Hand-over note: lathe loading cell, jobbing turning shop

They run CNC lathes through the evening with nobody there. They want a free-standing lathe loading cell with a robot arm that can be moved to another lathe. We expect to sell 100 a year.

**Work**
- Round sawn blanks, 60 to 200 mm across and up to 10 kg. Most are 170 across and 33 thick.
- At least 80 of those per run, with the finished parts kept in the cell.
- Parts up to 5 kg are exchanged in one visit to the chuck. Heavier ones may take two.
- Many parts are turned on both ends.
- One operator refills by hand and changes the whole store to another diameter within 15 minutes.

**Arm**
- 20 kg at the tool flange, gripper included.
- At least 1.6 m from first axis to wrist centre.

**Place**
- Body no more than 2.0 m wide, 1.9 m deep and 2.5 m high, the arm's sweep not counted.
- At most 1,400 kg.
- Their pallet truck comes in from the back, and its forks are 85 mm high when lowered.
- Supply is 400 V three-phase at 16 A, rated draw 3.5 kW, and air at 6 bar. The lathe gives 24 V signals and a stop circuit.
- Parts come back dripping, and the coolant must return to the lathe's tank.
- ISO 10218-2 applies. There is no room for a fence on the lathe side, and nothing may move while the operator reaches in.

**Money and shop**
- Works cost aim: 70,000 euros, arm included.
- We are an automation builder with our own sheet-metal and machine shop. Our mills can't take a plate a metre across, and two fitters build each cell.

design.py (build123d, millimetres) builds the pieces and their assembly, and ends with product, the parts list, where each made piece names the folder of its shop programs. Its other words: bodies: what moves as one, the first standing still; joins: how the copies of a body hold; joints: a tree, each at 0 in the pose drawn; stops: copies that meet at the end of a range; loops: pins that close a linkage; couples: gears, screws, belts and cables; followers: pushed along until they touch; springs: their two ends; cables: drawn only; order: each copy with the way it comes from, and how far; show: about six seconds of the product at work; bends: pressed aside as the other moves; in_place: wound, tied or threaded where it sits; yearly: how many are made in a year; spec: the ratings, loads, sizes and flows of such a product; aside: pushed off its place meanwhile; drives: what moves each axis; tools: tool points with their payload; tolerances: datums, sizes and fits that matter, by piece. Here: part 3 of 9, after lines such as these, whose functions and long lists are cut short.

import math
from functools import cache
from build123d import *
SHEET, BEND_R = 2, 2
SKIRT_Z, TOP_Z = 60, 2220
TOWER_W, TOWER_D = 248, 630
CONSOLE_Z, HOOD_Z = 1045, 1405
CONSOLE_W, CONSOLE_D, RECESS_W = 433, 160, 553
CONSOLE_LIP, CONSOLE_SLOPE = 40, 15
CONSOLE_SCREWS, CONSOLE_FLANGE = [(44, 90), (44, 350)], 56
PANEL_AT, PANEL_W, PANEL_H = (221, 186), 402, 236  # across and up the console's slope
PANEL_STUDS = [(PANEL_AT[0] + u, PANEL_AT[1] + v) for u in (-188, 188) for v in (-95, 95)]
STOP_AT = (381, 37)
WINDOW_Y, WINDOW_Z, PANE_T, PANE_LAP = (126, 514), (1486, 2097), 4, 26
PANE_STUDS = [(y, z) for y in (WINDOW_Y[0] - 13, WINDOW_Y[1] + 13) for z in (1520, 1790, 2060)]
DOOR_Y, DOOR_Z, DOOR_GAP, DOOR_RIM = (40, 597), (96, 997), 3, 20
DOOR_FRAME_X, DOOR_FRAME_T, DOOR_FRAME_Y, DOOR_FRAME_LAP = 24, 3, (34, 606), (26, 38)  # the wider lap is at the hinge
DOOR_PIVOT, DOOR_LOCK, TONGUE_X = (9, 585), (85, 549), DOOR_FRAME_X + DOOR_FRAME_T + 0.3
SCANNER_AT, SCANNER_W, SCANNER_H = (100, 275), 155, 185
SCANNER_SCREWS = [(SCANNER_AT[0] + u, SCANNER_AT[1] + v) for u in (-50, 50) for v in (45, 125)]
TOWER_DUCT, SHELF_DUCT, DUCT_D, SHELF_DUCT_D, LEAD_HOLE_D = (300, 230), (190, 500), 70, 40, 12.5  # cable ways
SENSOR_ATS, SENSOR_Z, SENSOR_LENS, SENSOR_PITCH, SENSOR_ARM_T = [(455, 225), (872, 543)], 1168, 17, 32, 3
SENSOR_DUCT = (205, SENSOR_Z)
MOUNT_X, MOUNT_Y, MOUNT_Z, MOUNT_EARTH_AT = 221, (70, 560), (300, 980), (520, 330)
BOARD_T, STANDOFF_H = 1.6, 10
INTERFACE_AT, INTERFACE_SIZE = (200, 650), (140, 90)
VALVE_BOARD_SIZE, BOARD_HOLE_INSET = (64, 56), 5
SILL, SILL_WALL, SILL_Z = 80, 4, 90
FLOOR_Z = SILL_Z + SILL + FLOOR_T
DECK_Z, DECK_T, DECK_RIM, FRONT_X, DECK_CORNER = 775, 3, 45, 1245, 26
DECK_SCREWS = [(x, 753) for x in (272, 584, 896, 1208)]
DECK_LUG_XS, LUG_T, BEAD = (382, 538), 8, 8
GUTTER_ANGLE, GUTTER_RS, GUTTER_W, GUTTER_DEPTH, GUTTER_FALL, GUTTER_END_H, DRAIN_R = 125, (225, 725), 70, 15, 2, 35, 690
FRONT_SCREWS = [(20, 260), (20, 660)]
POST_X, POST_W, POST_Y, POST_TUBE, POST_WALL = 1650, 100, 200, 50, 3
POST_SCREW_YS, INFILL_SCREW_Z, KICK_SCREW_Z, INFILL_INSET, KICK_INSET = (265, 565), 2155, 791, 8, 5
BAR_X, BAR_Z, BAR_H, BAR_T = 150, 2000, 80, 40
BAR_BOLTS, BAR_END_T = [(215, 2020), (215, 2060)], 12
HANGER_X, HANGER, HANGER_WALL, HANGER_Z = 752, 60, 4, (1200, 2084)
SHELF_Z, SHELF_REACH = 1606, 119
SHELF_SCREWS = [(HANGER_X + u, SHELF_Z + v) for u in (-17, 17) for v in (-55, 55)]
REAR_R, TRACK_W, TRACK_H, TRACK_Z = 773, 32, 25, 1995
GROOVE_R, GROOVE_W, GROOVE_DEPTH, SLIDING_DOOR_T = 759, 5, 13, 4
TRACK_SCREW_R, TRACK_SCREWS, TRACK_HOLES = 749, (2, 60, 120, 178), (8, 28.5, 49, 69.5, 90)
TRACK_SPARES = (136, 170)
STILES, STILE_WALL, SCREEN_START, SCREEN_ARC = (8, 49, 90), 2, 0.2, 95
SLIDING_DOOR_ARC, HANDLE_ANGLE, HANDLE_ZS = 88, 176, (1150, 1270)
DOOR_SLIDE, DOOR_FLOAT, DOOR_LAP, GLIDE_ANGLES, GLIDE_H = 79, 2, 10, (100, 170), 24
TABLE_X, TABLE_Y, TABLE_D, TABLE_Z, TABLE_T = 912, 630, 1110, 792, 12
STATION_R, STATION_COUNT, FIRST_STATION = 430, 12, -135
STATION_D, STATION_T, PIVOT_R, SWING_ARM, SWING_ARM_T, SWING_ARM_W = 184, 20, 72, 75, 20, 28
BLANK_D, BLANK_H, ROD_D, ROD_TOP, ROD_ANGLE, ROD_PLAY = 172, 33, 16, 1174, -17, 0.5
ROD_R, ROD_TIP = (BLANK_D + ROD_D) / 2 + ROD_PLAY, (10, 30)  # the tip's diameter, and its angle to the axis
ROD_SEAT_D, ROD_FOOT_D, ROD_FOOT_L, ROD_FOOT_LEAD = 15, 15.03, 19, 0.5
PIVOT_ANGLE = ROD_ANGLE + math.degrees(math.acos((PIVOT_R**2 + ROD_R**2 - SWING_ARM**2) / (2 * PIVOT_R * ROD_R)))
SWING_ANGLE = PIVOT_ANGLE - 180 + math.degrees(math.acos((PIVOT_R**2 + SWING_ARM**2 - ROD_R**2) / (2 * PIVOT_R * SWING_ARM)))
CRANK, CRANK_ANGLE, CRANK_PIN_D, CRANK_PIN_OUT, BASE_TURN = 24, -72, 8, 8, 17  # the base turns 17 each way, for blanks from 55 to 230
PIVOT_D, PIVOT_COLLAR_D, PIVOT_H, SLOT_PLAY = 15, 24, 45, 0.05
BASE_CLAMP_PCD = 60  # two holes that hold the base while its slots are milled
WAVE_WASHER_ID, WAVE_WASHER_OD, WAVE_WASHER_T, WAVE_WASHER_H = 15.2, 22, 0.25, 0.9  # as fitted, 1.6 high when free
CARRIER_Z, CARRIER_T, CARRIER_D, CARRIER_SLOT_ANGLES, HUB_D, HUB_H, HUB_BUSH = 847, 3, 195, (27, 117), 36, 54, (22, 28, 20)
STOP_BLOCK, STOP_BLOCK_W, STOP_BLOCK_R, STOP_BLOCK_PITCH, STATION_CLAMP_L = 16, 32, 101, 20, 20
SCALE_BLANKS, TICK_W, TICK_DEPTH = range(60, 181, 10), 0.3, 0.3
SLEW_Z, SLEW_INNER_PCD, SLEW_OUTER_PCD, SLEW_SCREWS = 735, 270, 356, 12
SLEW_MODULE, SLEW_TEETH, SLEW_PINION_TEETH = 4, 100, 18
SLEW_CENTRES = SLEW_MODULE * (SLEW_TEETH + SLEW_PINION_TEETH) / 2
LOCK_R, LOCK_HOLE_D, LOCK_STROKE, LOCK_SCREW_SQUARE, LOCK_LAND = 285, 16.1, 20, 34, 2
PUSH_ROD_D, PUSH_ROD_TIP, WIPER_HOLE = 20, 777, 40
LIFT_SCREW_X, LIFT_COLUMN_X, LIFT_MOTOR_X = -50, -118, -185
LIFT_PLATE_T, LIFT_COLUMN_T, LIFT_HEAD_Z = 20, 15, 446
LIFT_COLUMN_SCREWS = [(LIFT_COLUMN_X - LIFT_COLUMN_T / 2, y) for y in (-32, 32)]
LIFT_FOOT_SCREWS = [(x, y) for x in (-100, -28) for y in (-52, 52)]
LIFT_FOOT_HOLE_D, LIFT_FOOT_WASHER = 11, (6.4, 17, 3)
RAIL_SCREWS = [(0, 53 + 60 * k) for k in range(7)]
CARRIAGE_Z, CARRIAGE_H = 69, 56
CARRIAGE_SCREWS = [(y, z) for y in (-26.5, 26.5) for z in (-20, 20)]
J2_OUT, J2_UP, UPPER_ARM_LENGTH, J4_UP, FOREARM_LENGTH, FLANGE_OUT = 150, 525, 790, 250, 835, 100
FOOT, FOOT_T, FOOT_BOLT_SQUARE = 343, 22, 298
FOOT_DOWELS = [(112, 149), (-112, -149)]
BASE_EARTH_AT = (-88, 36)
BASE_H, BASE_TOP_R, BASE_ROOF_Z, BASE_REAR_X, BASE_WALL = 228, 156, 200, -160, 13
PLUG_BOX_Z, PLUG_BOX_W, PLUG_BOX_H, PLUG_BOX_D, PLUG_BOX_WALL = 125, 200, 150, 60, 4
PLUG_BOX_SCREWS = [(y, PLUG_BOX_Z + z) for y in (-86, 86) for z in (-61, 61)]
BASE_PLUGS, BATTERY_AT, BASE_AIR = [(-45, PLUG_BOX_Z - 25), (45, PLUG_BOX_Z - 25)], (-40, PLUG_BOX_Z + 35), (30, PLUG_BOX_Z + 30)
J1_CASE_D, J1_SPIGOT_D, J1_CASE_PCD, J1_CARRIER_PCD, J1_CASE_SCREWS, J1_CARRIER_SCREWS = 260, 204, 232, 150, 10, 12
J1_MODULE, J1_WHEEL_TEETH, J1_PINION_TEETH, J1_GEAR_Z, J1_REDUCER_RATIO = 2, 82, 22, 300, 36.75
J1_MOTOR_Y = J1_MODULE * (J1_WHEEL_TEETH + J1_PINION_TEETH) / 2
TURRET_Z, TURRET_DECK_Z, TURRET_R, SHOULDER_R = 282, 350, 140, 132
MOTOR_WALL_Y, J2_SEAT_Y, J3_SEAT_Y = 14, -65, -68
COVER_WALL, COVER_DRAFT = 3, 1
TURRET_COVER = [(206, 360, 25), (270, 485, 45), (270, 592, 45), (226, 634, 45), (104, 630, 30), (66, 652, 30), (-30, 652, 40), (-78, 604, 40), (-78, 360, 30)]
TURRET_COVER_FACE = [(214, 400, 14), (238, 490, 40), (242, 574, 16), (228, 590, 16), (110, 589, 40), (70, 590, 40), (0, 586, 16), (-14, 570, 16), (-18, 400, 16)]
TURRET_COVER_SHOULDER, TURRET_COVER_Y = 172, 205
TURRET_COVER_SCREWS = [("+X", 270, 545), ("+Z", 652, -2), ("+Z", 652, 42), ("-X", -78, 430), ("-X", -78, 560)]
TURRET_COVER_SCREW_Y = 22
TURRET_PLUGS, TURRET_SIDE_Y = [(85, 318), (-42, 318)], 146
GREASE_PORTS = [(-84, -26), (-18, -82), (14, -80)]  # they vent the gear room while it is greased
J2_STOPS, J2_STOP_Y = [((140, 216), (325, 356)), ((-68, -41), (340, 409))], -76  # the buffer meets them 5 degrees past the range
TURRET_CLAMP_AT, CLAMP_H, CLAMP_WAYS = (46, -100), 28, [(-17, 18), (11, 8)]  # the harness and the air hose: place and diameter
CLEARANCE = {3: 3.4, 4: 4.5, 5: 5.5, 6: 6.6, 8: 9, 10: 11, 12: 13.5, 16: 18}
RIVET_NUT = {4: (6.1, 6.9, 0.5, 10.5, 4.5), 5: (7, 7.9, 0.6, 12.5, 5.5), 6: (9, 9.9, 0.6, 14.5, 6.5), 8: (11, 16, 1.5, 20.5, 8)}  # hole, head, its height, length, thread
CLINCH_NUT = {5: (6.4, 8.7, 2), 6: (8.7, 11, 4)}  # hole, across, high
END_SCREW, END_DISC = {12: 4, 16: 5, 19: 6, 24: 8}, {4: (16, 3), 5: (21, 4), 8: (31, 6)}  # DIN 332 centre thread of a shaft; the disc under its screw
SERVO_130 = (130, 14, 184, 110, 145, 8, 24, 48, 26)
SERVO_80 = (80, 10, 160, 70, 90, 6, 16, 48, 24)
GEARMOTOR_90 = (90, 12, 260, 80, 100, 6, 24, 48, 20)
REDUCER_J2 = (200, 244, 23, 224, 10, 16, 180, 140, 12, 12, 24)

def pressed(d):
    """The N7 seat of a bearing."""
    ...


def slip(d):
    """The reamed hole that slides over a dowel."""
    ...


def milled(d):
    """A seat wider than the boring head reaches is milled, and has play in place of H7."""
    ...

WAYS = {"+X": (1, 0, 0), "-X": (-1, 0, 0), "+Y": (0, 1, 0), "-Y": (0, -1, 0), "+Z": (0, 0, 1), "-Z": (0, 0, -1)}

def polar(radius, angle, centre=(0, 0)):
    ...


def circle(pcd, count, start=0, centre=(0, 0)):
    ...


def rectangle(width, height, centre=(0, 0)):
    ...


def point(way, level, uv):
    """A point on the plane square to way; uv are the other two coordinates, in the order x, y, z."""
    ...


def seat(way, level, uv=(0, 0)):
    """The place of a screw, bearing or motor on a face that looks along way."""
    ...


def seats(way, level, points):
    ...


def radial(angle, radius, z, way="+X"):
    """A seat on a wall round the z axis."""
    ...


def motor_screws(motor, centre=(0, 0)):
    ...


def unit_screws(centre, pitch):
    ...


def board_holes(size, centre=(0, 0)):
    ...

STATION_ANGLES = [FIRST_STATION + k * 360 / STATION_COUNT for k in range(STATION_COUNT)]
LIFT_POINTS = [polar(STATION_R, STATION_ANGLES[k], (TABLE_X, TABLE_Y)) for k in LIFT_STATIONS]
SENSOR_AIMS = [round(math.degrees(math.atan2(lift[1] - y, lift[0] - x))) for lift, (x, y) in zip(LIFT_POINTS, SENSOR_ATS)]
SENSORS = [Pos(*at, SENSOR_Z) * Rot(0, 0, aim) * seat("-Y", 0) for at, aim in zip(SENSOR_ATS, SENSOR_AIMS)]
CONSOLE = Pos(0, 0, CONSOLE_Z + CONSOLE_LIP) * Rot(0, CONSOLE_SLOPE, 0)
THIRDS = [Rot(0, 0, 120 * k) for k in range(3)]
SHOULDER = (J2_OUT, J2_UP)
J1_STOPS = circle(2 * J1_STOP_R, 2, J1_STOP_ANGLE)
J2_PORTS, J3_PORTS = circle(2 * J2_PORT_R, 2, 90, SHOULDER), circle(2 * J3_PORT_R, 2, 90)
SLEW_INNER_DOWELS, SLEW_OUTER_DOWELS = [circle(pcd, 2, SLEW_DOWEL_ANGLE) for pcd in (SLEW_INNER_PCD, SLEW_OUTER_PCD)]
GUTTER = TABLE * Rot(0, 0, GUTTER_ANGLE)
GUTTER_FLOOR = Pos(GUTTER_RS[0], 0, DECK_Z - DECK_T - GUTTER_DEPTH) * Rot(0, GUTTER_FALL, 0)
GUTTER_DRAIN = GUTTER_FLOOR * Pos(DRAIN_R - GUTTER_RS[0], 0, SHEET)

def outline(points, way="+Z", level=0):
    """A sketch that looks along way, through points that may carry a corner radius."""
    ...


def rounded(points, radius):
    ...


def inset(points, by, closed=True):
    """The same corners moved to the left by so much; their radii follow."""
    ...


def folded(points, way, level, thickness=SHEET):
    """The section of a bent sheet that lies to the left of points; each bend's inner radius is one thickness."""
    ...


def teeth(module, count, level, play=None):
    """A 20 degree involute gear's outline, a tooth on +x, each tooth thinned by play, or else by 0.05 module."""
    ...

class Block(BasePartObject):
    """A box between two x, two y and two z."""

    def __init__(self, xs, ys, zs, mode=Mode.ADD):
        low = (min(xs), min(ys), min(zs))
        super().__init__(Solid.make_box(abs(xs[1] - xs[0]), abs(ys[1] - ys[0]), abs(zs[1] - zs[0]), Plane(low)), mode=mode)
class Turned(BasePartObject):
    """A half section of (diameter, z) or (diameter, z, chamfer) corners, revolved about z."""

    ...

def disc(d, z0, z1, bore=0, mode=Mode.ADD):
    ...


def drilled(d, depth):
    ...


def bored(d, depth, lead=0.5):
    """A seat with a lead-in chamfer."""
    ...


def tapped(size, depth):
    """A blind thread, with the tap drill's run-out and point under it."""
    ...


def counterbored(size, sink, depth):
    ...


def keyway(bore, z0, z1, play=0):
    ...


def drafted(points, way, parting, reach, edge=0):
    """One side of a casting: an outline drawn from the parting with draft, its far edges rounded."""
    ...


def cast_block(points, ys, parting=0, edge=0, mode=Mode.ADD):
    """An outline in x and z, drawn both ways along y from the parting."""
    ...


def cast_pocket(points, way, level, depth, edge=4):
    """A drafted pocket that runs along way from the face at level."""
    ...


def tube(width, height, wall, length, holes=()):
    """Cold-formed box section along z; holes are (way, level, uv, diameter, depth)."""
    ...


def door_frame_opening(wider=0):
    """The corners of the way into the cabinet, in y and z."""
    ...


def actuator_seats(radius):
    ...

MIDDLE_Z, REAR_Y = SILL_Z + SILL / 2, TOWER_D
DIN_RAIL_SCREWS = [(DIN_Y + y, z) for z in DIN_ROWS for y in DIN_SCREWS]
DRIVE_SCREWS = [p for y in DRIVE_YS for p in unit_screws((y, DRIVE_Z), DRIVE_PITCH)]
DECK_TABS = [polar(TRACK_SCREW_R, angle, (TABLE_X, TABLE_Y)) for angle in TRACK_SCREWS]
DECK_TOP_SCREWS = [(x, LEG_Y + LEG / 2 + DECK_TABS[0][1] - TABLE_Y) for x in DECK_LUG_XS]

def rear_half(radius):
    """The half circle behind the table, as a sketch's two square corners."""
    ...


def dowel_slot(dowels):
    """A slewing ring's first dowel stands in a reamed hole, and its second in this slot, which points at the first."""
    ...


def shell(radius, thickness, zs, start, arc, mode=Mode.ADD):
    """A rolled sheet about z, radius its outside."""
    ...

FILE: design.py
@cache
def make_tower_back():
    with BuildPart() as back:
        Block((TOWER_W - SHEET, TOWER_W), (SHEET, TOWER_D - SHEET), (SKIRT_Z, HOOD_Z + SHEET))
        for points, d in (([TOWER_DUCT], DUCT_D), (FRONT_SCREWS, CLEARANCE[6]), ([SENSOR_DUCT], LEAD_HOLE_D)):
            with Locations(seats("+X", TOWER_W, points)):
                drilled(d, SHEET)
    return back.part


@cache
def make_recess_panel():
    with BuildPart() as panel:
        extrude(folded([(6, RECESS_W + 6), (6, CONSOLE_W + 2), (CONSOLE_D, CONSOLE_W + 2)], "+Z", CONSOLE_Z), HOOD_Z - CONSOLE_Z)
    return panel.part


def console_side():
    top = HOOD_Z - 2
    x = (top - CONSOLE_Z - CONSOLE_LIP) * math.tan(math.radians(CONSOLE_SLOPE))
    return [(x + 25, top), (x, top), (0, CONSOLE_Z + CONSOLE_LIP), (0, CONSOLE_Z), (CONSOLE_FLANGE, CONSOLE_Z)]


@cache
def make_console():
    with BuildPart() as console:
        extrude(folded(console_side(), "+Y", SHEET), CONSOLE_W - SHEET)
        for points, d in ((PANEL_STUDS, CLEARANCE[5]), ([STOP_AT], 22.3)):
            with Locations([CONSOLE * place for place in seats("-X", 0, points)]):
                drilled(d, SHEET)
        extrude(CONSOLE * outline(rounded(rectangle(353, 211, PANEL_AT), 1), "+X", 0), SHEET, mode=Mode.SUBTRACT)
        with Locations(seats("-Z", CONSOLE_Z, CONSOLE_SCREWS)):
            drilled(CLINCH_NUT[5][0], SHEET)
    return console.part


@cache
def make_console_cheek():
    _, top, lip, foot, _ = console_side()
    with BuildPart() as cheek:
        extrude(outline([(CONSOLE_D - 2, top[1]), (*top, 2 * SHEET), (*lip, 2 * SHEET), (foot[0], foot[1] + 2, 2), (CONSOLE_D - 2, foot[1] + 2)], "+Y", 0), SHEET)
    return cheek.part


def pane_outline(level, lap):
    return outline(rounded([(WINDOW_Y[i] + (2 * i - 1) * lap, WINDOW_Z[j] + (2 * j - 1) * lap) for i, j in ((0, 0), (1, 0), (1, 1), (0, 1))], 4), "+X", level)


@cache
def make_window_pane():
    with BuildPart() as pane:
        extrude(pane_outline(SHEET, PANE_LAP), PANE_T)
        with Locations(seats("-X", SHEET, PANE_STUDS)):
            drilled(7, PANE_T)
    return pane.part


@cache
def make_window_frame():
    with BuildPart() as frame:
        extrude(pane_outline(SHEET + PANE_T, PANE_LAP), SHEET)
        extrude(pane_outline(SHEET + PANE_T, 1), SHEET, mode=Mode.SUBTRACT)
        with Locations(seats("-X", SHEET + PANE_T, PANE_STUDS)):
            drilled(CLEARANCE[5], SHEET)
    return frame.part


@cache
def make_tower_door():
    """A pan that turns on two pins. The rim at its lock is deeper, and stops on the frame."""
    (y0, y1), (z0, z1) = [(low + DOOR_GAP, high - DOOR_GAP) for low, high in (DOOR_Y, DOOR_Z)]
    with BuildPart() as door:
        extrude(folded([(DOOR_RIM, y1), (0, y1), (0, y0), (DOOR_FRAME_X, y0)], "+Z", z0 + 4.5), z1 - z0 - 9)
        extrude(folded([(DOOR_RIM, z1), (0, z1), (0, z0), (DOOR_RIM, z0)], "+Y", y0 + 4.5), y1 - y0 - 9)
        with Locations(seat("-X", 0, DOOR_LOCK)):
            drilled(22.3, SHEET)
        with Locations(seat("+Z", z1, DOOR_PIVOT), seat("-Z", z0, DOOR_PIVOT)):
            drilled(6.1, SHEET)
    return door.part


@cache
def make_hinge_lug():
    with BuildPart() as lug:
        extrude(outline([(SHEET, DOOR_PIVOT[1] - 15), (DOOR_FRAME_X, DOOR_PIVOT[1] - 15, 3), (DOOR_FRAME_X, DOOR_PIVOT[1] + 15, 3), (SHEET, DOOR_PIVOT[1] + 15)]), 5)
        with Locations(seat("+Z", 5, DOOR_PIVOT)):
            drilled(5, 5)
    return lug.part


@cache
def make_door_frame():
    """Welded tight behind the door's opening, from floor to top. The seal bears on its face, and the lock's tongue catches behind it."""
    (y0, y1), back, floor = DOOR_FRAME_Y, DOOR_FRAME_X + DOOR_FRAME_T, DOOR_Z[0] - 5
    with BuildPart() as frame:
        extrude(folded([(SHEET, y0), (back, y0), (back, y1), (SHEET, y1)], "+Z", floor, DOOR_FRAME_T), CONSOLE_Z - SHEET - floor)
        extrude(outline(door_frame_opening(), "+X", DOOR_FRAME_X), DOOR_FRAME_T, mode=Mode.SUBTRACT)
    return frame.part


@cache
def make_scanner_bracket():
    with BuildPart() as bracket:
        extrude(outline(rounded(rectangle(SCANNER_W + 6, 104, (SCANNER_AT[0], SCANNER_AT[1] + 85)), 6), "-Y", 0), 8)
        with Locations(seats("+Y", 0, SCANNER_SCREWS)):
            drilled(CLEARANCE[6], 8)
    return bracket.part


@cache
def make_sensor_arm():
    """Cranked so that its sensor looks at the middle of the first lift's stack."""
    aim = SENSOR_AIMS[0]
    tip = polar(18, aim, polar(SENSOR_ARM_T, aim + 90, SENSOR_ATS[0]))
    root = tip[1] - (tip[0] - TOWER_W) * math.tan(math.radians(aim))
    with BuildPart() as arm:
        extrude(folded([tip, (TOWER_W, root), (TOWER_W, root - 28)], "+Z", SENSOR_Z - 23, SENSOR_ARM_T), 46)
        with Locations(SENSORS[0] * seats("+Z", 0, unit_screws((0, 0), SENSOR_PITCH))):
            drilled(4, SENSOR_ARM_T)
    return arm.part


@cache
def make_sensor_tab():
    """Hangs under the hanging post's foot, and aims a sensor at the second lift's stack."""
    top = HANGER_Z[0] - 6 - SENSOR_Z
    with BuildPart() as tab:
        extrude(outline([(-17, -25, 3), (17, -25, 3), (17, top), (-17, top)], "-Z", 0), SENSOR_ARM_T)
        with Locations(seats("+Z", 0, unit_screws((0, 0), SENSOR_PITCH))):
            drilled(4, SENSOR_ARM_T)
    return tab.part


@cache
def make_mounting_plate():
    (y0, y1), (z0, z1) = MOUNT_Y, MOUNT_Z
    with BuildPart() as plate:
        extrude(folded([(TOWER_W - SHEET, y1), (MOUNT_X, y1), (MOUNT_X, y0), (TOWER_W - SHEET, y0)], "+Z", z0, 3), z1 - z0)
        for points, d in ((DIN_RAIL_SCREWS + DRIVE_SCREWS, RIVET_NUT[5][0]), (board_holes(INTERFACE_SIZE, INTERFACE_AT), 4.2)):
            with Locations(seats("-X", MOUNT_X, points)):
                drilled(d, 3)
    return plate.part


@cache
def circuit_board(size):
    with BuildPart() as board:
        Block((-size[0] / 2, size[0] / 2), (-size[1] / 2, size[1] / 2), (0, BOARD_T))
        with Locations(seats("+Z", BOARD_T, board_holes(size))):
            drilled(3.2, BOARD_T)
    return board.part


def make_interface_board():
    return circuit_board(INTERFACE_SIZE)


def make_valve_board():
    return circuit_board(VALVE_BOARD_SIZE)


# ---- Cabinet front and deck

DECK_GEAR_GAP = 6  # round the tips of ring and pinion, so that the deck can sag past them
DECK_OPENINGS = [(y, SLEW_MODULE * (count + 2) + 2 * DECK_GEAR_GAP) for y, count in ((0, SLEW_TEETH), (SLEW_CENTRES, SLEW_PINION_TEETH))] + [(-LOCK_R, 22)]  # y from the table's axis, and diameter


@cache
def make_front_panel():
    with BuildPart() as panel:
        extrude(folded([(TOWER_W, 30), (TOWER_W, 0), (FRONT_X, 0), (FRONT_X, 30)], "+Z", SKIRT_Z), DECK_Z - DECK_RIM - 3 - SKIRT_Z)
        with Locations(seats("-X", TOWER_W, FRONT_SCREWS) + seats("+X", FRONT_X, FRONT_SCREWS)):
            drilled(CLEARANCE[6], SHEET)
    return panel.part


@cache
def make_deck():
    """Two rims hang from its front edges; under the table it is open for the slewing ring, its pinion, the lock, the push rods and the gutter."""
    left, right, bend = TOWER_W + 1, POST_X - 1, 2 * DECK_T
    corner, run = Pos(FRONT_X, 0, 0) * Rot(0, 0, DECK_CORNER), (right - FRONT_X) / math.cos(math.radians(DECK_CORNER))
    rim = [(bend, DECK_Z), (0, DECK_Z), (0, DECK_Z - DECK_RIM)]
    with BuildPart() as deck:
        edge = inset([(left, 0), (FRONT_X, 0), (right + 2.6, (right + 2.6 - FRONT_X) * math.tan(math.radians(DECK_CORNER)))], bend, closed=False)
        extrude(outline([(left, REAR_Y), *edge, (edge[2][0], REAR_Y), *rear_half(REAR_R)], "-Z", DECK_Z), DECK_T)
        extrude(folded(rim, "+X", left, DECK_T), FRONT_X - left - 2)
        extrude(corner * folded(rim, "+X", 2, DECK_T), run - 12)
        holes = [*[([(TABLE_X, TABLE_Y + y)], d) for y, d in DECK_OPENINGS], (LIFT_POINTS, WIPER_HOLE), (DECK_TABS + DECK_TOP_SCREWS, CLEARANCE[6])]
        for points, d in holes:
            with Locations(seats("+Z", DECK_Z, points)):
                drilled(d, DECK_T)
        with Locations(seats("-Y", 0, DECK_SCREWS)):
            drilled(CLEARANCE[6], DECK_T)
        slot = rectangle(GUTTER_RS[1] - GUTTER_RS[0], GUTTER_W - 2 * SHEET, (sum(GUTTER_RS) / 2, 0))
        extrude(GUTTER * outline(rounded(slot, 3), "-Z", DECK_Z), DECK_T, mode=Mode.SUBTRACT)
    return deck.part


@cache
def make_deck_collar():
    """A dam round the deck's openings, welded tight all round, so that coolant runs to the gutter."""
    with BuildPart() as collar:
        with BuildSketch():
            Circle(DECK_OPENINGS[0][1] / 2 + 10)
            for y, d in DECK_OPENINGS[1:]:
                with Locations((0, y / 2)):
                    SlotCenterToCenter(abs(y), d + 20, rotation=90)
            for y, d in DECK_OPENINGS:
                with Locations((0, y)):
                    Circle(d / 2, mode=Mode.SUBTRACT)
        extrude(amount=DECK_T)
    return collar.part


@cache
def make_gutter():
    """Welded tight under the deck's slot. It falls from the deck's lowest part to the drain, which lies clear of the table, inside the sliding door."""
    half, length = GUTTER_W / 2, GUTTER_RS[1] - GUTTER_RS[0]
    with BuildPart() as gutter:
        extrude(GUTTER_FLOOR * folded([(-half, GUTTER_END_H), (-half, 0), (half, 0), (half, GUTTER_END_H)], "+X", -5), length + 10)
        Block(GUTTER_RS, (-GUTTER_W, GUTTER_W), (0, DECK_Z - DECK_T), mode=Mode.INTERSECT)
        with Locations(GUTTER_DRAIN):
            drilled(25.5, SHEET)
    return gutter.part


def make_gutter_end():
    return flat(GUTTER_W, GUTTER_END_H, SHEET)


# ---- Far post, crossbar and hanging post

POST_SPAN = REAR_Y - POST_Y - 2 * POST_TUBE
BAR_Y = TOWER_D - SHEET - BAR_T / 2
HANGER_Y = BAR_Y - (BAR_T + HANGER) / 2
SHELF_Y = HANGER_Y - HANGER / 2 - RIVET_NUT[8][2]

INFILL = seat("-X", POST_X + POST_W - INFILL_INSET, ((POST_Y + REAR_Y) / 2, (SILL_Z + TOP_Z - 3) / 2))
KICK_PLATE = seat("+X", POST_X + KICK_INSET, ((POST_Y + REAR_Y) / 2, SILL_Z + POST_TUBE + DECK_Z / 2))
POST_SCREWS = [seat("-X", x, (y, z)) for x, z in ((INFILL.position.X - SHEET, INFILL_SCREW_Z), (KICK_PLATE.position.X, KICK_SCREW_Z)) for y in POST_SCREW_YS]


def make_front_upright():
    return tube(POST_W, POST_TUBE, POST_WALL, TOP_Z - 3 - SILL_Z)


def make_rear_upright():
    """The crossbar's screws bear on its inner wall, and are reached through its outer one."""
    spots = [(BAR_Y - REAR_Y + POST_TUBE / 2, z - SILL_Z) for _, z in BAR_BOLTS]
    return tube(POST_W, POST_TUBE, POST_WALL, TOP_Z - 3 - SILL_Z, tuple(hole for at in spots for hole in (("-X", -POST_W / 2, at, CLEARANCE[8], POST_WALL), ("+X", POST_W / 2, at, 15, POST_WALL))))


def make_post_rail():
    return tube(POST_W, POST_TUBE, POST_WALL, POST_SPAN)


@cache
def flat(width, length, thickness, corner=0):
    with BuildPart() as plate:
        extrude(outline(rounded(rectangle(width, length), corner)), thickness)
    return plate.part


def make_post_cap():
    return flat(POST_W, REAR_Y - POST_Y, 3, 4.5)


def post_panel(height, place, screws):
    """A sheet between the uprights, with two fixing points that screws close."""
    with BuildPart() as panel:
        add(flat(POST_SPAN, height, SHEET))
        with Locations([place.inverse() * screw for screw in screws]):
            drilled(CLINCH_NUT[6][0], SHEET)
    return panel.part


@cache
def make_post_infill():
    return post_panel(TOP_Z - 3 - SILL_Z - 2 * POST_TUBE, INFILL, POST_SCREWS[:2])


@cache
def make_post_kick_plate():
    return post_panel(DECK_Z, KICK_PLATE, POST_SCREWS[2:])


def make_crossbar():
    return tube(BAR_T, BAR_H, POST_WALL, POST_X - BAR_X, tuple(("+X", BAR_T / 2, (z - BAR_Z - BAR_H / 2, x - BAR_X), CLEARANCE[8], BAR_T) for x, z in BAR_BOLTS))


@cache
def make_crossbar_end():
    with BuildPart() as end:
        extrude(outline(rounded(rectangle(BAR_T - 6.2, BAR_H - 6.2), 2), "-Z", 0), BAR_END_T)
        with Locations(seats("+Z", 0, [(0, z - BAR_Z - BAR_H / 2) for _, z in BAR_BOLTS])):
            drilled(8, BAR_END_T)
    return end.part


def make_hanging_post():
    return tube(HANGER, HANGER, HANGER_WALL, HANGER_Z[1] - HANGER_Z[0], tuple(("-Y", -HANGER / 2, (x - HANGER_X, z - HANGER_Z[0]), RIVET_NUT[8][0], HANGER_WALL) for x, z in SHELF_SCREWS))


def make_hanger_cap():
    return flat(HANGER, HANGER, 4, 6)


@cache
def make_hanger_foot():
    """Closes the hanging post and reaches out to carry the second stack sensor."""
    with BuildPart() as foot:
        extrude(outline([(-30, -30, 6), (140, -30, 6), (140, 0, 6), (30, 30, 6), (-30, 30, 6)], "-Z", 0), 6)
    return foot.part


@cache
def make_shelf_plate():
    with BuildPart() as plate:
        extrude(outline(rounded(rectangle(HANGER, 140, (HANGER_X, SHELF_Z)), 4), "-Y", SHELF_Y), 6)
        with Locations(seats("+Y", SHELF_Y, SHELF_SCREWS)):
            drilled(CLEARANCE[8], 6)
    return plate.part


@cache
def make_shelf_arm():
    """A channel that reaches forward from the hanging post, closed in front."""
    left, back = HANGER_X - 27, SHELF_Y - 6
    with BuildPart() as arm:
        extrude(folded([(left, back), (left, back - SHELF_REACH), (left + 84, back - SHELF_REACH), (left + 84, back - 60)], "+Z", SHELF_Z - 25, 3), 50)
    return arm.part


@cache
def make_regrip_plate():
    """A part is set down here to be gripped from its other side."""
    left, back = HANGER_X - 27, SHELF_Y - 6
    corners = [(0, 0), (0, -112, 5), (178, -112, 5), (178, -92, 5), (100, -66, 8), (178, -40, 5), (178, -20, 5), (54, 0)]
    with BuildPart() as plate:
        extrude(outline([(left + x, back + y, *r) for x, y, *r in corners], "+Z", SHELF_Z + 25), 6)
    return plate.part


# ---- Rear screen and sliding door, about the table's axis

TRACK_INNER_R = REAR_R - TRACK_W
TRACK_LEVELS = (DECK_Z + 6, TRACK_Z + TRACK_H - 6)
GLIDE_Z = DECK_Z + TRACK_H + GLIDE_H / 2


def track_section():
    """The aluminium profile of the door's tracks, in radius and height."""
    inner, outer, floor = GROOVE_R - GROOVE_W / 2, GROOVE_R + GROOVE_W / 2, TRACK_H - GROOVE_DEPTH
    return [(TRACK_INNER_R, 0), (REAR_R, 0), (REAR_R, TRACK_H), (outer, TRACK_H), (outer, floor), (inner, floor), (inner, TRACK_H), (TRACK_INNER_R, TRACK_H)]


@cache
def make_door_track():
    with BuildPart() as rail:
        revolve(outline(track_section(), "+Y", 0), Axis.Z, 180)
        with Locations(seats("+Z", TRACK_H, [polar(TRACK_SCREW_R, angle) for angle in TRACK_SCREWS])):
            drilled(CLEARANCE[6], TRACK_H)
        with Locations(seats("+Z", TRACK_H, [polar(TRACK_SCREW_R, angle) for angle in TRACK_SPARES])):  # fixing points, which screws close in the upper track
            tapped(6, 12)
        with Locations([radial(angle, REAR_R + 1, 6) for angle in sorted({*TRACK_HOLES, *(180 - a for a in TRACK_HOLES)})]):
            drilled(5, TRACK_W + 2)
    return rail.part


@cache
def make_track_lug():
    with BuildPart() as lug:
        extrude(outline([(-15, 0), (15, 0), (15, 42, 4), (-15, 42, 4)]), LUG_T)
        with Locations(seat("+Z", LUG_T, (0, DECK_TABS[0][1] - TABLE_Y))):
            drilled(6, LUG_T)
    return lug.part


def make_stile():
    return tube(20, 30, STILE_WALL, TRACK_Z + TRACK_H - DECK_Z, tuple(("+X", 10, (0, z - DECK_Z), CLEARANCE[5], 20) for z in TRACK_LEVELS))


@cache
def make_rear_screen():
    with BuildPart() as screen:
        shell(REAR_R + SHEET, SHEET, (DECK_Z - 8, TOP_Z - 8), SCREEN_START, SCREEN_ARC)
        with Locations([radial(angle, REAR_R + SHEET + 1, z) for angle in TRACK_HOLES for z in TRACK_LEVELS]):
            drilled(CLEARANCE[5], SHEET + 2)
    return screen.part


@cache
def make_sliding_door():
    """Two glides carry it clear of the lower groove's floor; the upper groove leaves it 3 to grow, enough for 45 degrees of warming."""
    outside = GROOVE_R + SLIDING_DOOR_T / 2
    with BuildPart() as door:
        shell(outside, SLIDING_DOOR_T, (DECK_Z + TRACK_H - GROOVE_DEPTH + DOOR_FLOAT, TRACK_Z + DOOR_LAP), 180 - SLIDING_DOOR_ARC, SLIDING_DOOR_ARC)
        with Locations([radial(HANDLE_ANGLE, outside + 1, z) for z in HANDLE_ZS] + [radial(angle, outside + 1, GLIDE_Z) for angle in GLIDE_ANGLES] + actuator_seats(outside + 1)):
            drilled(CLEARANCE[5], SLIDING_DOOR_T + 2)
    return door.part


# ---- Table and stations

PIVOTS = circle(2 * PIVOT_R, 3, PIVOT_ANGLE)
SWING_ARMS = [third * Pos(*PIVOTS[0], TABLE_Z + STATION_T) * Rot(0, 0, SWING_ANGLE) for third in THIRDS]
CRANK_PIN = polar(CRANK, CRANK_ANGLE)
CRANK_LEAN = SWING_ANGLE + CRANK_ANGLE - PIVOT_ANGLE + 180  # from the line between pivot and station's axis
CRANK_SWING = math.degrees(math.asin(PIVOT_R / CRANK * math.sin(math.radians(BASE_TURN)))) - BASE_TURN
BASE_ANGLE = math.degrees(math.atan2(*polar(CRANK, SWING_ANGLE + CRANK_ANGLE, PIVOTS[0])[::-1]))
STOP_BLOCK_SCREWS = unit_screws((STOP_BLOCK_R, 0), STOP_BLOCK_PITCH)
BASE_CLAMPS = circle(BASE_CLAMP_PCD, 2, 90)


@cache
def table_blank():
    with BuildPart() as table:
        disc(TABLE_D, -TABLE_T, 0)
        holes = [(circle(SLEW_OUTER_PCD, SLEW_SCREWS), CLEARANCE[10]), (circle(2 * LOCK_R, STATION_COUNT), LOCK_HOLE_D), (circle(2 * STATION_R, STATION_COUNT, FIRST_STATION), HUB_D + 4), (SLEW_OUTER_DOWELS[:1], slip(8))]
        for points, d in holes:
            with Locations(seats("+Z", 0, points)):
                drilled(d, TABLE_T)
        for points, d in ((PIVOTS, 10), (STOP_BLOCK_SCREWS, 5)):
            with Locations([Rot(0, 0, angle) * seat("+Z", 0, (STATION_R + x, y)) for angle in STATION_ANGLES for x, y in points]):
                drilled(d, TABLE_T)
    return table.part


@cache
def make_table():
    with BuildPart() as table:
        add(table_blank())
        extrude(dowel_slot(SLEW_OUTER_DOWELS), -TABLE_T, mode=Mode.SUBTRACT)
    return table.part


def make_table_pinion():
    return pinion(SLEW_MODULE, SLEW_PINION_TEETH, 29, GEARMOTOR_90[6])


@cache
def station_blank():
    with BuildPart() as blank:
        disc(STATION_D, 0, STATION_T, HUB_D + 2)
        with Locations(seats("+Z", STATION_T, BASE_CLAMPS)):
            drilled(CLEARANCE[6], STATION_T)
    return blank.part


def pivot_slots():
    with BuildSketch(mode=Mode.PRIVATE) as slots:
        with Locations(THIRDS):
            SlotArc(Edge.make_circle(PIVOT_R, Plane.XY, -BASE_TURN, BASE_TURN), PIVOT_D + SLOT_PLAY)
    return slots.sketch


def crank_slots():
    inner, outer = PIVOT_R - CRANK - 0.5, math.hypot(*polar(CRANK, 180 + CRANK_SWING, (PIVOT_R, 0))) + 0.5
    with BuildSketch(Plane.XY.offset(STATION_T), mode=Mode.PRIVATE) as slots:
        with PolarLocations((inner + outer) / 2, 3):
            SlotCenterToCenter(outer - inner, CRANK_PIN_D + SLOT_PLAY)
    return slots.sketch


@cache
def make_station_base():
    """It turns on the three pivots, which stand in its curved slots. Its straight slots take the arms' pins, so all three rods move alike and stay centred."""
    with BuildPart() as base:
        add(station_blank())
        extrude(pivot_slots(), STATION_T, mode=Mode.SUBTRACT)
        extrude(crank_slots(), -CRANK_PIN_OUT - 1, mode=Mode.SUBTRACT)
    return base.part


@cache
def make_pivot_sleeve():
    """Screwed tight on the table. A wave washer under its collar keeps the arm flat on the base, and both free to turn."""
    collar = STATION_T + SWING_ARM_T + WAVE_WASHER_H
    with BuildPart() as sleeve:
        Turned((10.2, 0), (PIVOT_D - 0.03, 0, 0.3), (PIVOT_D - 0.03, collar), (PIVOT_COLLAR_D, collar), (PIVOT_COLLAR_D, PIVOT_H), (10.2, PIVOT_H))
    return sleeve.part


@cache
def make_swing_arm():
    """A bell crank: the rod is pressed into its long leg, and the pin that the base drives into its short one."""
    with BuildPart() as arm:
        with BuildSketch():
            SlotCenterPoint((SWING_ARM / 2, 0), (SWING_ARM, 0), SWING_ARM_W)
            SlotCenterPoint(polar(CRANK / 2, CRANK_ANGLE), CRANK_PIN, 2 * CRANK_PIN_D)
        extrude(amount=SWING_ARM_T)
        for at, d in (((0, 0), PIVOT_D), ((SWING_ARM, 0), ROD_SEAT_D), (CRANK_PIN, CRANK_PIN_D)):
            with Locations(seat("+Z", SWING_ARM_T, at)):
                drilled(d, SWING_ARM_T)
    return arm.part


@cache
def make_guide_rod():
    """Its ground foot is pressed in up to the shoulder. The tapered tip leads in a part that is set down 3 off centre."""
    length, (tip, angle) = ROD_TOP - TABLE_Z - STATION_T - SWING_ARM_T + ROD_FOOT_L, ROD_TIP
    taper = (ROD_D - tip) / 2 / math.tan(math.radians(angle))
    with BuildPart() as rod:
        Turned((0, 0), (ROD_FOOT_D, 0, ROD_FOOT_LEAD), (ROD_FOOT_D, ROD_FOOT_L), (ROD_D, ROD_FOOT_L), (ROD_D, length - taper), (tip, length), (0, length))
    return rod.part


@cache
def make_stop_block():
    """Its one screw bears on the base's rim, and locks the station's setting."""
    with BuildPart() as block:
        Block((STOP_BLOCK_R - STOP_BLOCK / 2, STOP_BLOCK_R + STOP_BLOCK / 2), (-STOP_BLOCK_W / 2, STOP_BLOCK_W / 2), (0, STOP_BLOCK))
        with Locations(seats("+Z", STOP_BLOCK, STOP_BLOCK_SCREWS)):
            drilled(CLEARANCE[5], STOP_BLOCK)
        with Locations(seat("+X", STOP_BLOCK_R + STOP_BLOCK / 2, (0, STOP_BLOCK / 2))):
            drilled(6, STOP_BLOCK)
    return block.part


def carrier_ticks():
    """Beside each slot, the rod's place for each 10 of the blank's diameter."""
    ticks = []
    for blank in SCALE_BLANKS:
        turn = math.degrees(math.acos((PIVOT_R**2 + SWING_ARM**2 - ((blank + ROD_D) / 2 + ROD_PLAY) ** 2) / (2 * PIVOT_R * SWING_ARM))) - 180
        for k, pivot in enumerate(PIVOTS):
            ticks.append([polar(SWING_ARM - ROD_D / 2 - inward, PIVOT_ANGLE + 120 * k + turn, pivot) for inward in (1.5, 5 if blank % 20 else 8)])
    return ticks


@cache
def carrier_blank():
    """Its three slots follow the rods from the smallest blank to the largest, and its rim clears the next station's rods at their widest."""
    with BuildPart() as plate:
        with BuildSketch():
            Circle(CARRIER_D / 2)
            Circle(10, mode=Mode.SUBTRACT)
            with Locations(THIRDS):
                SlotArc(Edge.make_circle(SWING_ARM, Plane((*PIVOTS[0], 0)), *[PIVOT_ANGLE - 180 + angle for angle in CARRIER_SLOT_ANGLES]), ROD_D + 0.8, mode=Mode.SUBTRACT)
        extrude(amount=CARRIER_T)
    return plate.part


@cache
def make_carrier_plate():
    with BuildPart() as plate:
        add(carrier_blank())
        with BuildSketch(Plane.XY.offset(CARRIER_T)):
            for (x0, y0), (x1, y1) in carrier_ticks():
                with Locations(((x0 + x1) / 2, (y0 + y1) / 2)):
                    Rectangle(math.hypot(x1 - x0, y1 - y0), TICK_W, rotation=math.degrees(math.atan2(y1 - y0, x1 - x0)))
        extrude(amount=-TICK_DEPTH, mode=Mode.SUBTRACT)
    return plate.part


@cache
def make_carrier_hub():
    """A bronze bush is pressed half its length on its foot; the other half takes the push rod, with 1 to spare all round."""
    spigot, shoulder = HUB_BUSH[0] + 0.03, HUB_BUSH[2] / 2 - HUB_H
    with BuildPart() as hub:
        Turned((0, -HUB_H), (spigot, -HUB_H, 0.5), (spigot, shoulder), (HUB_D, shoulder, 3), (HUB_D, 0), (19.8, 0), (19.8, CARRIER_T - 1, 0.4), (0, CARRIER_T - 1))
    return hub.part


# ---- Stack lifts


@cache
def make_lift_foot():
    """It shifts 2.5 each way on its screws, which are tightened once the push rod is lined up with the locked table."""
    with BuildPart() as foot:
        extrude(outline(rounded(rectangle(124, 126, (-75, 0)), 6)), LIFT_PLATE_T)
        with Locations(seat("+Z", LIFT_PLATE_T, (LIFT_SCREW_X, 0))):
            bored(pressed(42), 12)
            drilled(35, LIFT_PLATE_T)
        with Locations(seats("+Z", LIFT_PLATE_T, LIFT_FOOT_SCREWS)):
            drilled(LIFT_FOOT_HOLE_D, LIFT_PLATE_T)
        with Locations(seats("-Z", 0, LIFT_COLUMN_SCREWS)):
            counterbored(8, 9, LIFT_PLATE_T)
    return foot.part


@cache
def make_lift_column():
    with BuildPart() as column:
        Block((LIFT_COLUMN_X - LIFT_COLUMN_T, LIFT_COLUMN_X), (-45, 45), (LIFT_PLATE_T, LIFT_HEAD_Z))
        with Locations(seats("+X", LIFT_COLUMN_X, RAIL_SCREWS)):
            drilled(5, LIFT_COLUMN_T)
        with Locations(seats("-Z", LIFT_PLATE_T, LIFT_COLUMN_SCREWS) + seats("+Z", LIFT_HEAD_Z, LIFT_COLUMN_SCREWS)):
            tapped(8, 22)
    return column.part


@cache
def make_lift_head():
    """The motor slides 1.5 each way in its wide holes, to tension the belt."""
    with BuildPart() as head:
        extrude(outline(rounded(rectangle(252, 90, (-104, 0)), 6)), LIFT_PLATE_T)
        with Locations(seat("-Z", 0, (LIFT_SCREW_X, 0))):
            bored(pressed(42), 12)
            drilled(35, LIFT_PLATE_T)
        with Locations(seat("-Z", 0, (LIFT_MOTOR_X, 0))):
            drilled(SERVO_80[3] + 4, 4)
            drilled(30, LIFT_PLATE_T)
        with Locations(seats("-Z", 0, motor_screws(SERVO_80, (LIFT_MOTOR_X, 0)))):
            drilled(9, LIFT_PLATE_T)
        with Locations(seat("+Z", LIFT_PLATE_T)):
            bored(26, LIFT_PLATE_T)
        with Locations(seats("+Z", LIFT_PLATE_T, LIFT_COLUMN_SCREWS)):
            counterbored(8, 9, LIFT_PLATE_T)
    return head.part


@cache
def make_lift_carriage():
    back, half = LIFT_COLUMN_X + 30, CARRIAGE_H / 2
    with BuildPart() as carriage:
        extrude(outline([(back, -35), (-22, -35), (16, -12, 6), (16, 12, 6), (-22, 35), (back, 35)], "+Z", -half), CARRIAGE_H)
        with Locations(seat("-Z", -half, (LIFT_SCREW_X, 0))):
            bored(40, CARRIAGE_H)
        with Locations(seats("-Z", -half, circle(51, 4, 45, (LIFT_SCREW_X, 0)))):
            tapped(6, 14)
        with Locations(seats("+X", 16, CARRIAGE_SCREWS)):
            counterbored(6, 16 - back - 72, 16 - back)
        with Locations(seat("-Z", -half)):
            counterbored(10, 26, CARRIAGE_H)
    return carriage.part


@cache
def make_push_rod():
    with BuildPart() as rod:
        disc(PUSH_ROD_D, 0, PUSH_ROD_TIP - FLOOR_Z - CARRIAGE_Z - CARRIAGE_H / 2)
        with Locations(seat("-Z", 0)):
            tapped(10, 24)
    return rod.part


# ---- Arm: base


@cache
def base_shape():
    corner, half = FOOT / 2, PLUG_BOX_W / 2 + 10
    with BuildPart() as shape:
        Turned((0, 0), (FOOT, 0), (2 * BASE_TOP_R, BASE_H), (0, BASE_H))
        fillet(shape.edges().sort_by(Axis.Z)[-1], 8)
        extrude(outline([(corner - 12, 0), (corner + 10, 0), (corner + 10, BASE_H), (BASE_TOP_R - 2, BASE_H)], "+Y", -corner), FOOT, mode=Mode.SUBTRACT)
        add(drafted(((BASE_REAR_X - 6, -half - 4, 10), (-20, -half - 4, 10), (-20, half + 4, 10), (BASE_REAR_X - 6, half + 4, 10)), "+Z", 0, 214, 5))
        Block((BASE_REAR_X - 20, BASE_REAR_X), (-half - 10, half + 10), (0, BASE_H), mode=Mode.SUBTRACT)
        with PolarLocations(0, 4):
            add(drafted(((58, 58, 8), (corner, 58, 8), (corner, corner - 12, 6), (corner - 12, corner, 6), (58, corner, 8)), "+Z", 0, FOOT_T, 3))
        with Locations(J1_STOPS[0]):
            Turned((0, 0), (46, 0), (36, BASE_H), (0, BASE_H))
        heel, crown = (FOOT / 2 - (FOOT / 2 - BASE_TOP_R) * z / BASE_H for z in (FOOT_T, FOOT_T + 8))
        blend = outline([(heel - 3, FOOT_T - 1), (heel + 7, FOOT_T - 1), (heel + 7, FOOT_T), (heel, FOOT_T, 6), (crown, FOOT_T + 8), (heel - 3, FOOT_T + 8)], "+Y")
        for k in range(4):
            revolve(blend.rotate(Axis.Z, 90 * k + 23), Axis.Z, 44)
    return shape.part


@cache
def base_room():
    """The hollow under the reducer, open below and toward the plug box."""
    with BuildPart() as room:
        Turned((0, 0), (FOOT - 2 * BASE_WALL - 22, 0), (2 * (BASE_TOP_R - BASE_WALL) - 4, BASE_ROOF_Z), (0, BASE_ROOF_Z))
        fillet(room.edges().sort_by(Axis.Z)[-1], 12)
        extrude(outline(rounded(rectangle(150, 104, (0, PLUG_BOX_Z)), 15), "+X", BASE_REAR_X), 80)
    return room.part


@cache
def make_arm_base():
    with BuildPart() as base:
        add(base_shape())
        add(base_room(), mode=Mode.SUBTRACT)
        with Locations(seat("+Z", BASE_H)):
            bored(80, BASE_H - BASE_ROOF_Z)
        with Locations(seats("+Z", BASE_H, circle(J1_CARRIER_PCD, J1_CARRIER_SCREWS))):
            drilled(CLEARANCE[12], BASE_H - BASE_ROOF_Z)
        with Locations(seats("+Z", FOOT_T, rectangle(FOOT_BOLT_SQUARE, FOOT_BOLT_SQUARE))):
            drilled(CLEARANCE[16], FOOT_T)
        with Locations(seats("+Z", FOOT_T, FOOT_DOWELS)):
            drilled(slip(12), FOOT_T)
        with Locations(seat("+Z", BASE_H, J1_STOPS[0])):
            tapped(12, 22)
        with Locations(seats("-X", BASE_REAR_X, PLUG_BOX_SCREWS)):
            tapped(6, 14)
        with Locations(seat("-X", BASE_REAR_X, BASE_EARTH_AT)):
            tapped(5, 11)
    return base.part


@cache
def make_plug_box():
    return tube(PLUG_BOX_W, PLUG_BOX_H, PLUG_BOX_WALL, PLUG_BOX_D)


@cache
def make_plug_plate():
    with BuildPart() as plate:
        extrude(outline(rounded(rectangle(PLUG_BOX_W, PLUG_BOX_H, (0, PLUG_BOX_Z)), 6), "-X", BASE_REAR_X - PLUG_BOX_D), 4)
        for points, d in ((PLUG_BOX_SCREWS, CLEARANCE[6]), (BASE_PLUGS, 40.5), ([BATTERY_AT], 20.5), ([BASE_AIR], 14.5)):
            with Locations(seats("+X", BASE_REAR_X - PLUG_BOX_D, points)):
                drilled(d, 4)
    return plate.part


# ---- Arm: turret


@cache
def turret_shape():
    x, z = SHOULDER
    with BuildPart() as shape:
        disc(2 * TURRET_R, TURRET_Z, TURRET_DECK_Z)
        roof = [(0, TURRET_DECK_Z - 1), (150, TURRET_DECK_Z - 5), (150, TURRET_DECK_Z + 5), (-150, TURRET_DECK_Z + 5), (-150, TURRET_DECK_Z - 5)]
        extrude(outline(roof, "+X", -150), 300, mode=Mode.SUBTRACT)
        cast_block([(-64, 290, 8), (106, 290, 8), (106, 344, 8), (-64, 344, 8)], (0, TURRET_SIDE_Y), edge=4)
        extrude(outline([(-69, 12), (69, 12), (65, 168, 10), (-65, 168, 10)], "-Z", TURRET_DECK_Z), 24)  # J1 motor pad
        extrude(outline([(TURRET_SIDE_Y, 326), (170, 326), (170, 327)], "+X", -70), 140, mode=Mode.SUBTRACT)
        web = [(-95, 320, 10), (128, 320, 10), *inset(TURRET_COVER, -2)[:-1], (-80, 400, 60)]
        cast_block(web, (-10, MOTOR_WALL_Y))
        cast_block([(48, 320, 8), (125, 320, 8), (x + 100, z - 70, 20), (x - 102, z, 20)], (-56, MOTOR_WALL_Y - 2), edge=5)
        cast_block(rounded(rectangle(2 * SHOULDER_R, 2 * SHOULDER_R, SHOULDER), SHOULDER_R), (J2_SEAT_Y, MOTOR_WALL_Y))
        cast_block([(140, 335, 6), (204, 335, 6), (204, 352, 6), (222, 430, 6), (150, 430, 6)], (-48, 10), edge=3)
        for (x0, x1), (z0, z1) in J2_STOPS:
            cast_block(rounded([(x0, z0), (x1, z0), (x1, z1), (x0, z1)], 6), (J2_STOP_Y, 0), edge=2)
        cast_block(rounded([(-172, TURRET_Z - 10), (-118, TURRET_Z - 10), (-118, 346), (-172, 346)], 6), (J1_STOPS[1][1] - 16, 24), edge=2)  # rear lug
        Block((-180, 150), (-170, 40), (TURRET_Z - 20, TURRET_Z), mode=Mode.SUBTRACT)
        cast_pocket([(60, 356, 8), (190, 356, 8), (200, 398, 8), (146, 390, 60), (98, 400, 60), (60, 426, 6)], "+Y", -57, 49)
        cast_block(rounded(rectangle(32, 30, (x + 12, z + SHOULDER_R - 2)), 6), (-58, 8), edge=3)  # lifting lug
        cast_block(rounded(rectangle(28, 34, (x + 54, z + SHOULDER_R - 18)), 6), (-58, 8), edge=3)  # J2's zero pad
        for place in turret_cover_seats(COVER_WALL):  # lugs under the cover's screws
            loft([place * outline([(half, 0), (half, -deep), (-half, -deep), (-half, 0)], "+X", up) for half, deep, up in ((9.5, 15, -9), (9, 14, 7))])
    return shape.part


def turret_cover_seats(under=0):
    """On the cover's drafted wall, each with its x up the wall."""
    lean, places = math.tan(math.radians(COVER_DRAFT)), []
    for way, level, along in TURRET_COVER_SCREWS:
        out, rim = Vector(WAYS[way]), point(way, level, (MOTOR_WALL_Y, along) if way[1] == "X" else (along, MOTOR_WALL_Y))
        places.append(Plane(rim, Vector(0, 1, 0) - out * lean, out + Vector(0, lean, 0)).location * Pos(TURRET_COVER_SCREW_Y - MOTOR_WALL_Y, 0, -under))
    return places


def turret_clamp_seat():
    """On the deck's drafted roof."""
    x, y = TURRET_CLAMP_AT
    return Pos(x, y, TURRET_DECK_Z - 1 + 4 * y / 150) * Rot(math.degrees(math.atan2(4, 150)), 0, 0)


@cache
def turret_window():
    """The arch through which the harness leaves J1."""
    with BuildPart() as window:
        extrude(outline(rounded(rectangle(72, 90, (0, TURRET_DECK_Z + 38)), 16), "+Y", -38), 66)
    return window.part


@cache
def turret_room():
    """The gear room over the J1 reducer."""
    with BuildPart() as room:
        Turned((0, TURRET_Z), (184, TURRET_Z), (184, 314, 3), (254, 314, 4), (254, 330, 4), (134, 330, 2), (126, J1_GEAR_Z + 24), (0, J1_GEAR_Z + 24))
        with Locations((0, J1_MOTOR_Y, 0)):
            disc(56, J1_GEAR_Z - 11, TURRET_DECK_Z - 5)
    return room.part


@cache
def make_turret():
    body_d, _, _, case_pcd, case_screw, case_count = REDUCER_J2[:6]
    with BuildPart() as turret:
        add(turret_shape())
        add([turret_window(), turret_room()], mode=Mode.SUBTRACT)
        with Locations(seat("-Z", TURRET_Z)):  # reducer spigot, bearing seat and cable way
            bored(milled(J1_SPIGOT_D), 8)
            drilled(70, TURRET_DECK_Z - TURRET_Z)
        with Locations(seat("-Z", J1_GEAR_Z + 24)):
            bored(100, 12)  # H7: the outer ring's load stands still, so it slides in
            drilled(92, 14)
        with Locations(seats("-Z", TURRET_Z, circle(J1_CASE_PCD, J1_CASE_SCREWS))):
            tapped(10, 22)
        with Locations(seat("+Z", TURRET_DECK_Z, (0, J1_MOTOR_Y))):
            bored(milled(SERVO_130[3]), 7)
        with Locations(seats("+Z", TURRET_DECK_Z, motor_screws(SERVO_130, (0, J1_MOTOR_Y)))):
            tapped(8, 14)
        with Locations(seat("-Y", J2_SEAT_Y, SHOULDER)):
            bored(milled(body_d), 57)
        with Locations(seats("-Y", J2_SEAT_Y, circle(case_pcd, case_count, 0, SHOULDER))):
            tapped(case_screw, 22)
        with Locations(seat("+Y", MOTOR_WALL_Y, SHOULDER)):
            bored(milled(SERVO_130[3]), 23)
        with Locations(seats("+Y", MOTOR_WALL_Y, motor_screws(SERVO_130, SHOULDER))):
            tapped(8, 14)
        with Locations(turret_cover_seats(COVER_WALL)):
            tapped(4, 8)
        with Locations(seats("+Z", TURRET_DECK_Z, GREASE_PORTS)):
            drilled(10, 30)
        with Locations(seats("+Y", TURRET_SIDE_Y, TURRET_PLUGS)):  # grease in and out
            tapped(10, 12)
            drilled(6.5, 66)
        with Locations(seats("+Y", MOTOR_WALL_Y, J2_PORTS)):
            tapped(10, 12)
            drilled(6.5, 23)
        with Locations(seat("-Z", TURRET_Z, J1_STOPS[1])):
            tapped(12, 22)
        with Locations(turret_clamp_seat()):
            tapped(5, 9)
        with Locations(seat("+Z", J2_UP + SHOULDER_R + 13, (J2_OUT + 12, -25))):  # for an eyebolt
            tapped(12, 16)
    return turret.part


@cache
def turret_cover_body(wall):
    """Drafted from the rim to the shoulder, then in facets to the flat face."""
    lean = (TURRET_COVER_SHOULDER - 4 - MOTOR_WALL_Y) * math.tan(math.radians(COVER_DRAFT))
    shoulder, face = inset(TURRET_COVER, wall + lean), inset(TURRET_COVER_FACE, wall)
    rise = TURRET_COVER_Y - TURRET_COVER_SHOULDER
    rows = [(0, -4), (0.025, 1), (0.09, 5), (0.8, rise - 4.5), (0.93, rise - 1.2), (1.06, rise)]
    with BuildPart() as body:
        sections = [outline(inset(TURRET_COVER, wall), "+Y", MOTOR_WALL_Y)]
        for share, y in rows:
            corners = [[a + (b - a) * share for a, b in zip(p, q)] for p, q in zip(shoulder, face)]
            sections.append(outline(corners, "+Y", TURRET_COVER_SHOULDER + y - wall * min(1, 0.4 + share)))
        loft(sections, ruled=True)
    return body.part


@cache
def turret_cover_moulding():
    with BuildPart() as cover:
        add(turret_cover_body(0))
        add(turret_cover_body(COVER_WALL), mode=Mode.SUBTRACT)
        extrude(outline([(-70, 0), (70, 0), (67.5, J1_MOTOR_Y + 67), (-67.5, J1_MOTOR_Y + 67)], "+Z", TURRET_DECK_Z), 30, mode=Mode.SUBTRACT)  # passes the J1 motor
    return cover.part


@cache
def make_turret_cover():
    with BuildPart() as cover:
        add(turret_cover_moulding())
        with Locations(turret_cover_seats()):
            drilled(CLEARANCE[4], COVER_WALL + 1)
    return cover.part


@cache
def make_j1_centre_gear():
    with BuildPart() as gear:
        extrude(teeth(J1_MODULE, J1_WHEEL_TEETH, 0), 20)
        Turned((0, 20), (90, 20), (90, 25), (86, 25), (86, 26), (0, 26))
        Turned((0, 0), (81, 0), (80.02, 0.5), (80.02, 25.5), (81, 26), (0, 26), mode=Mode.SUBTRACT)
        keyway(80, 0, 26)
    return gear.part

@cache
def pinion(module, count, width, bore, play=None):
    """A keyed pinion; a screw and end disc draw it against the shoulder of its motor's shaft."""
    with BuildPart() as gear:
        extrude(teeth(module, count, 0, play), width)
        Turned((0, 0), (bore + 1, 0), (bore + 0.02, 0.5), (bore + 0.02, width - 0.5), (bore + 1, width), (0, width), mode=Mode.SUBTRACT)
        keyway(bore, 0, width)
    return gear.part


def end_disc(screw):
    """Thick enough to carry the screw's preload across the hub's bore."""
    d, thickness = END_DISC[screw]
    with BuildPart() as piece:
        Turned((CLEARANCE[screw], 0), (d, 0), (d, thickness, 0.5), (CLEARANCE[screw], thickness))
    return piece.part


@cache
def make_end_disc_m4():
    return end_disc(4)


@cache
def make_end_disc_m5():
    return end_disc(5)


@cache
def make_end_disc_m8():
    return end_disc(8)
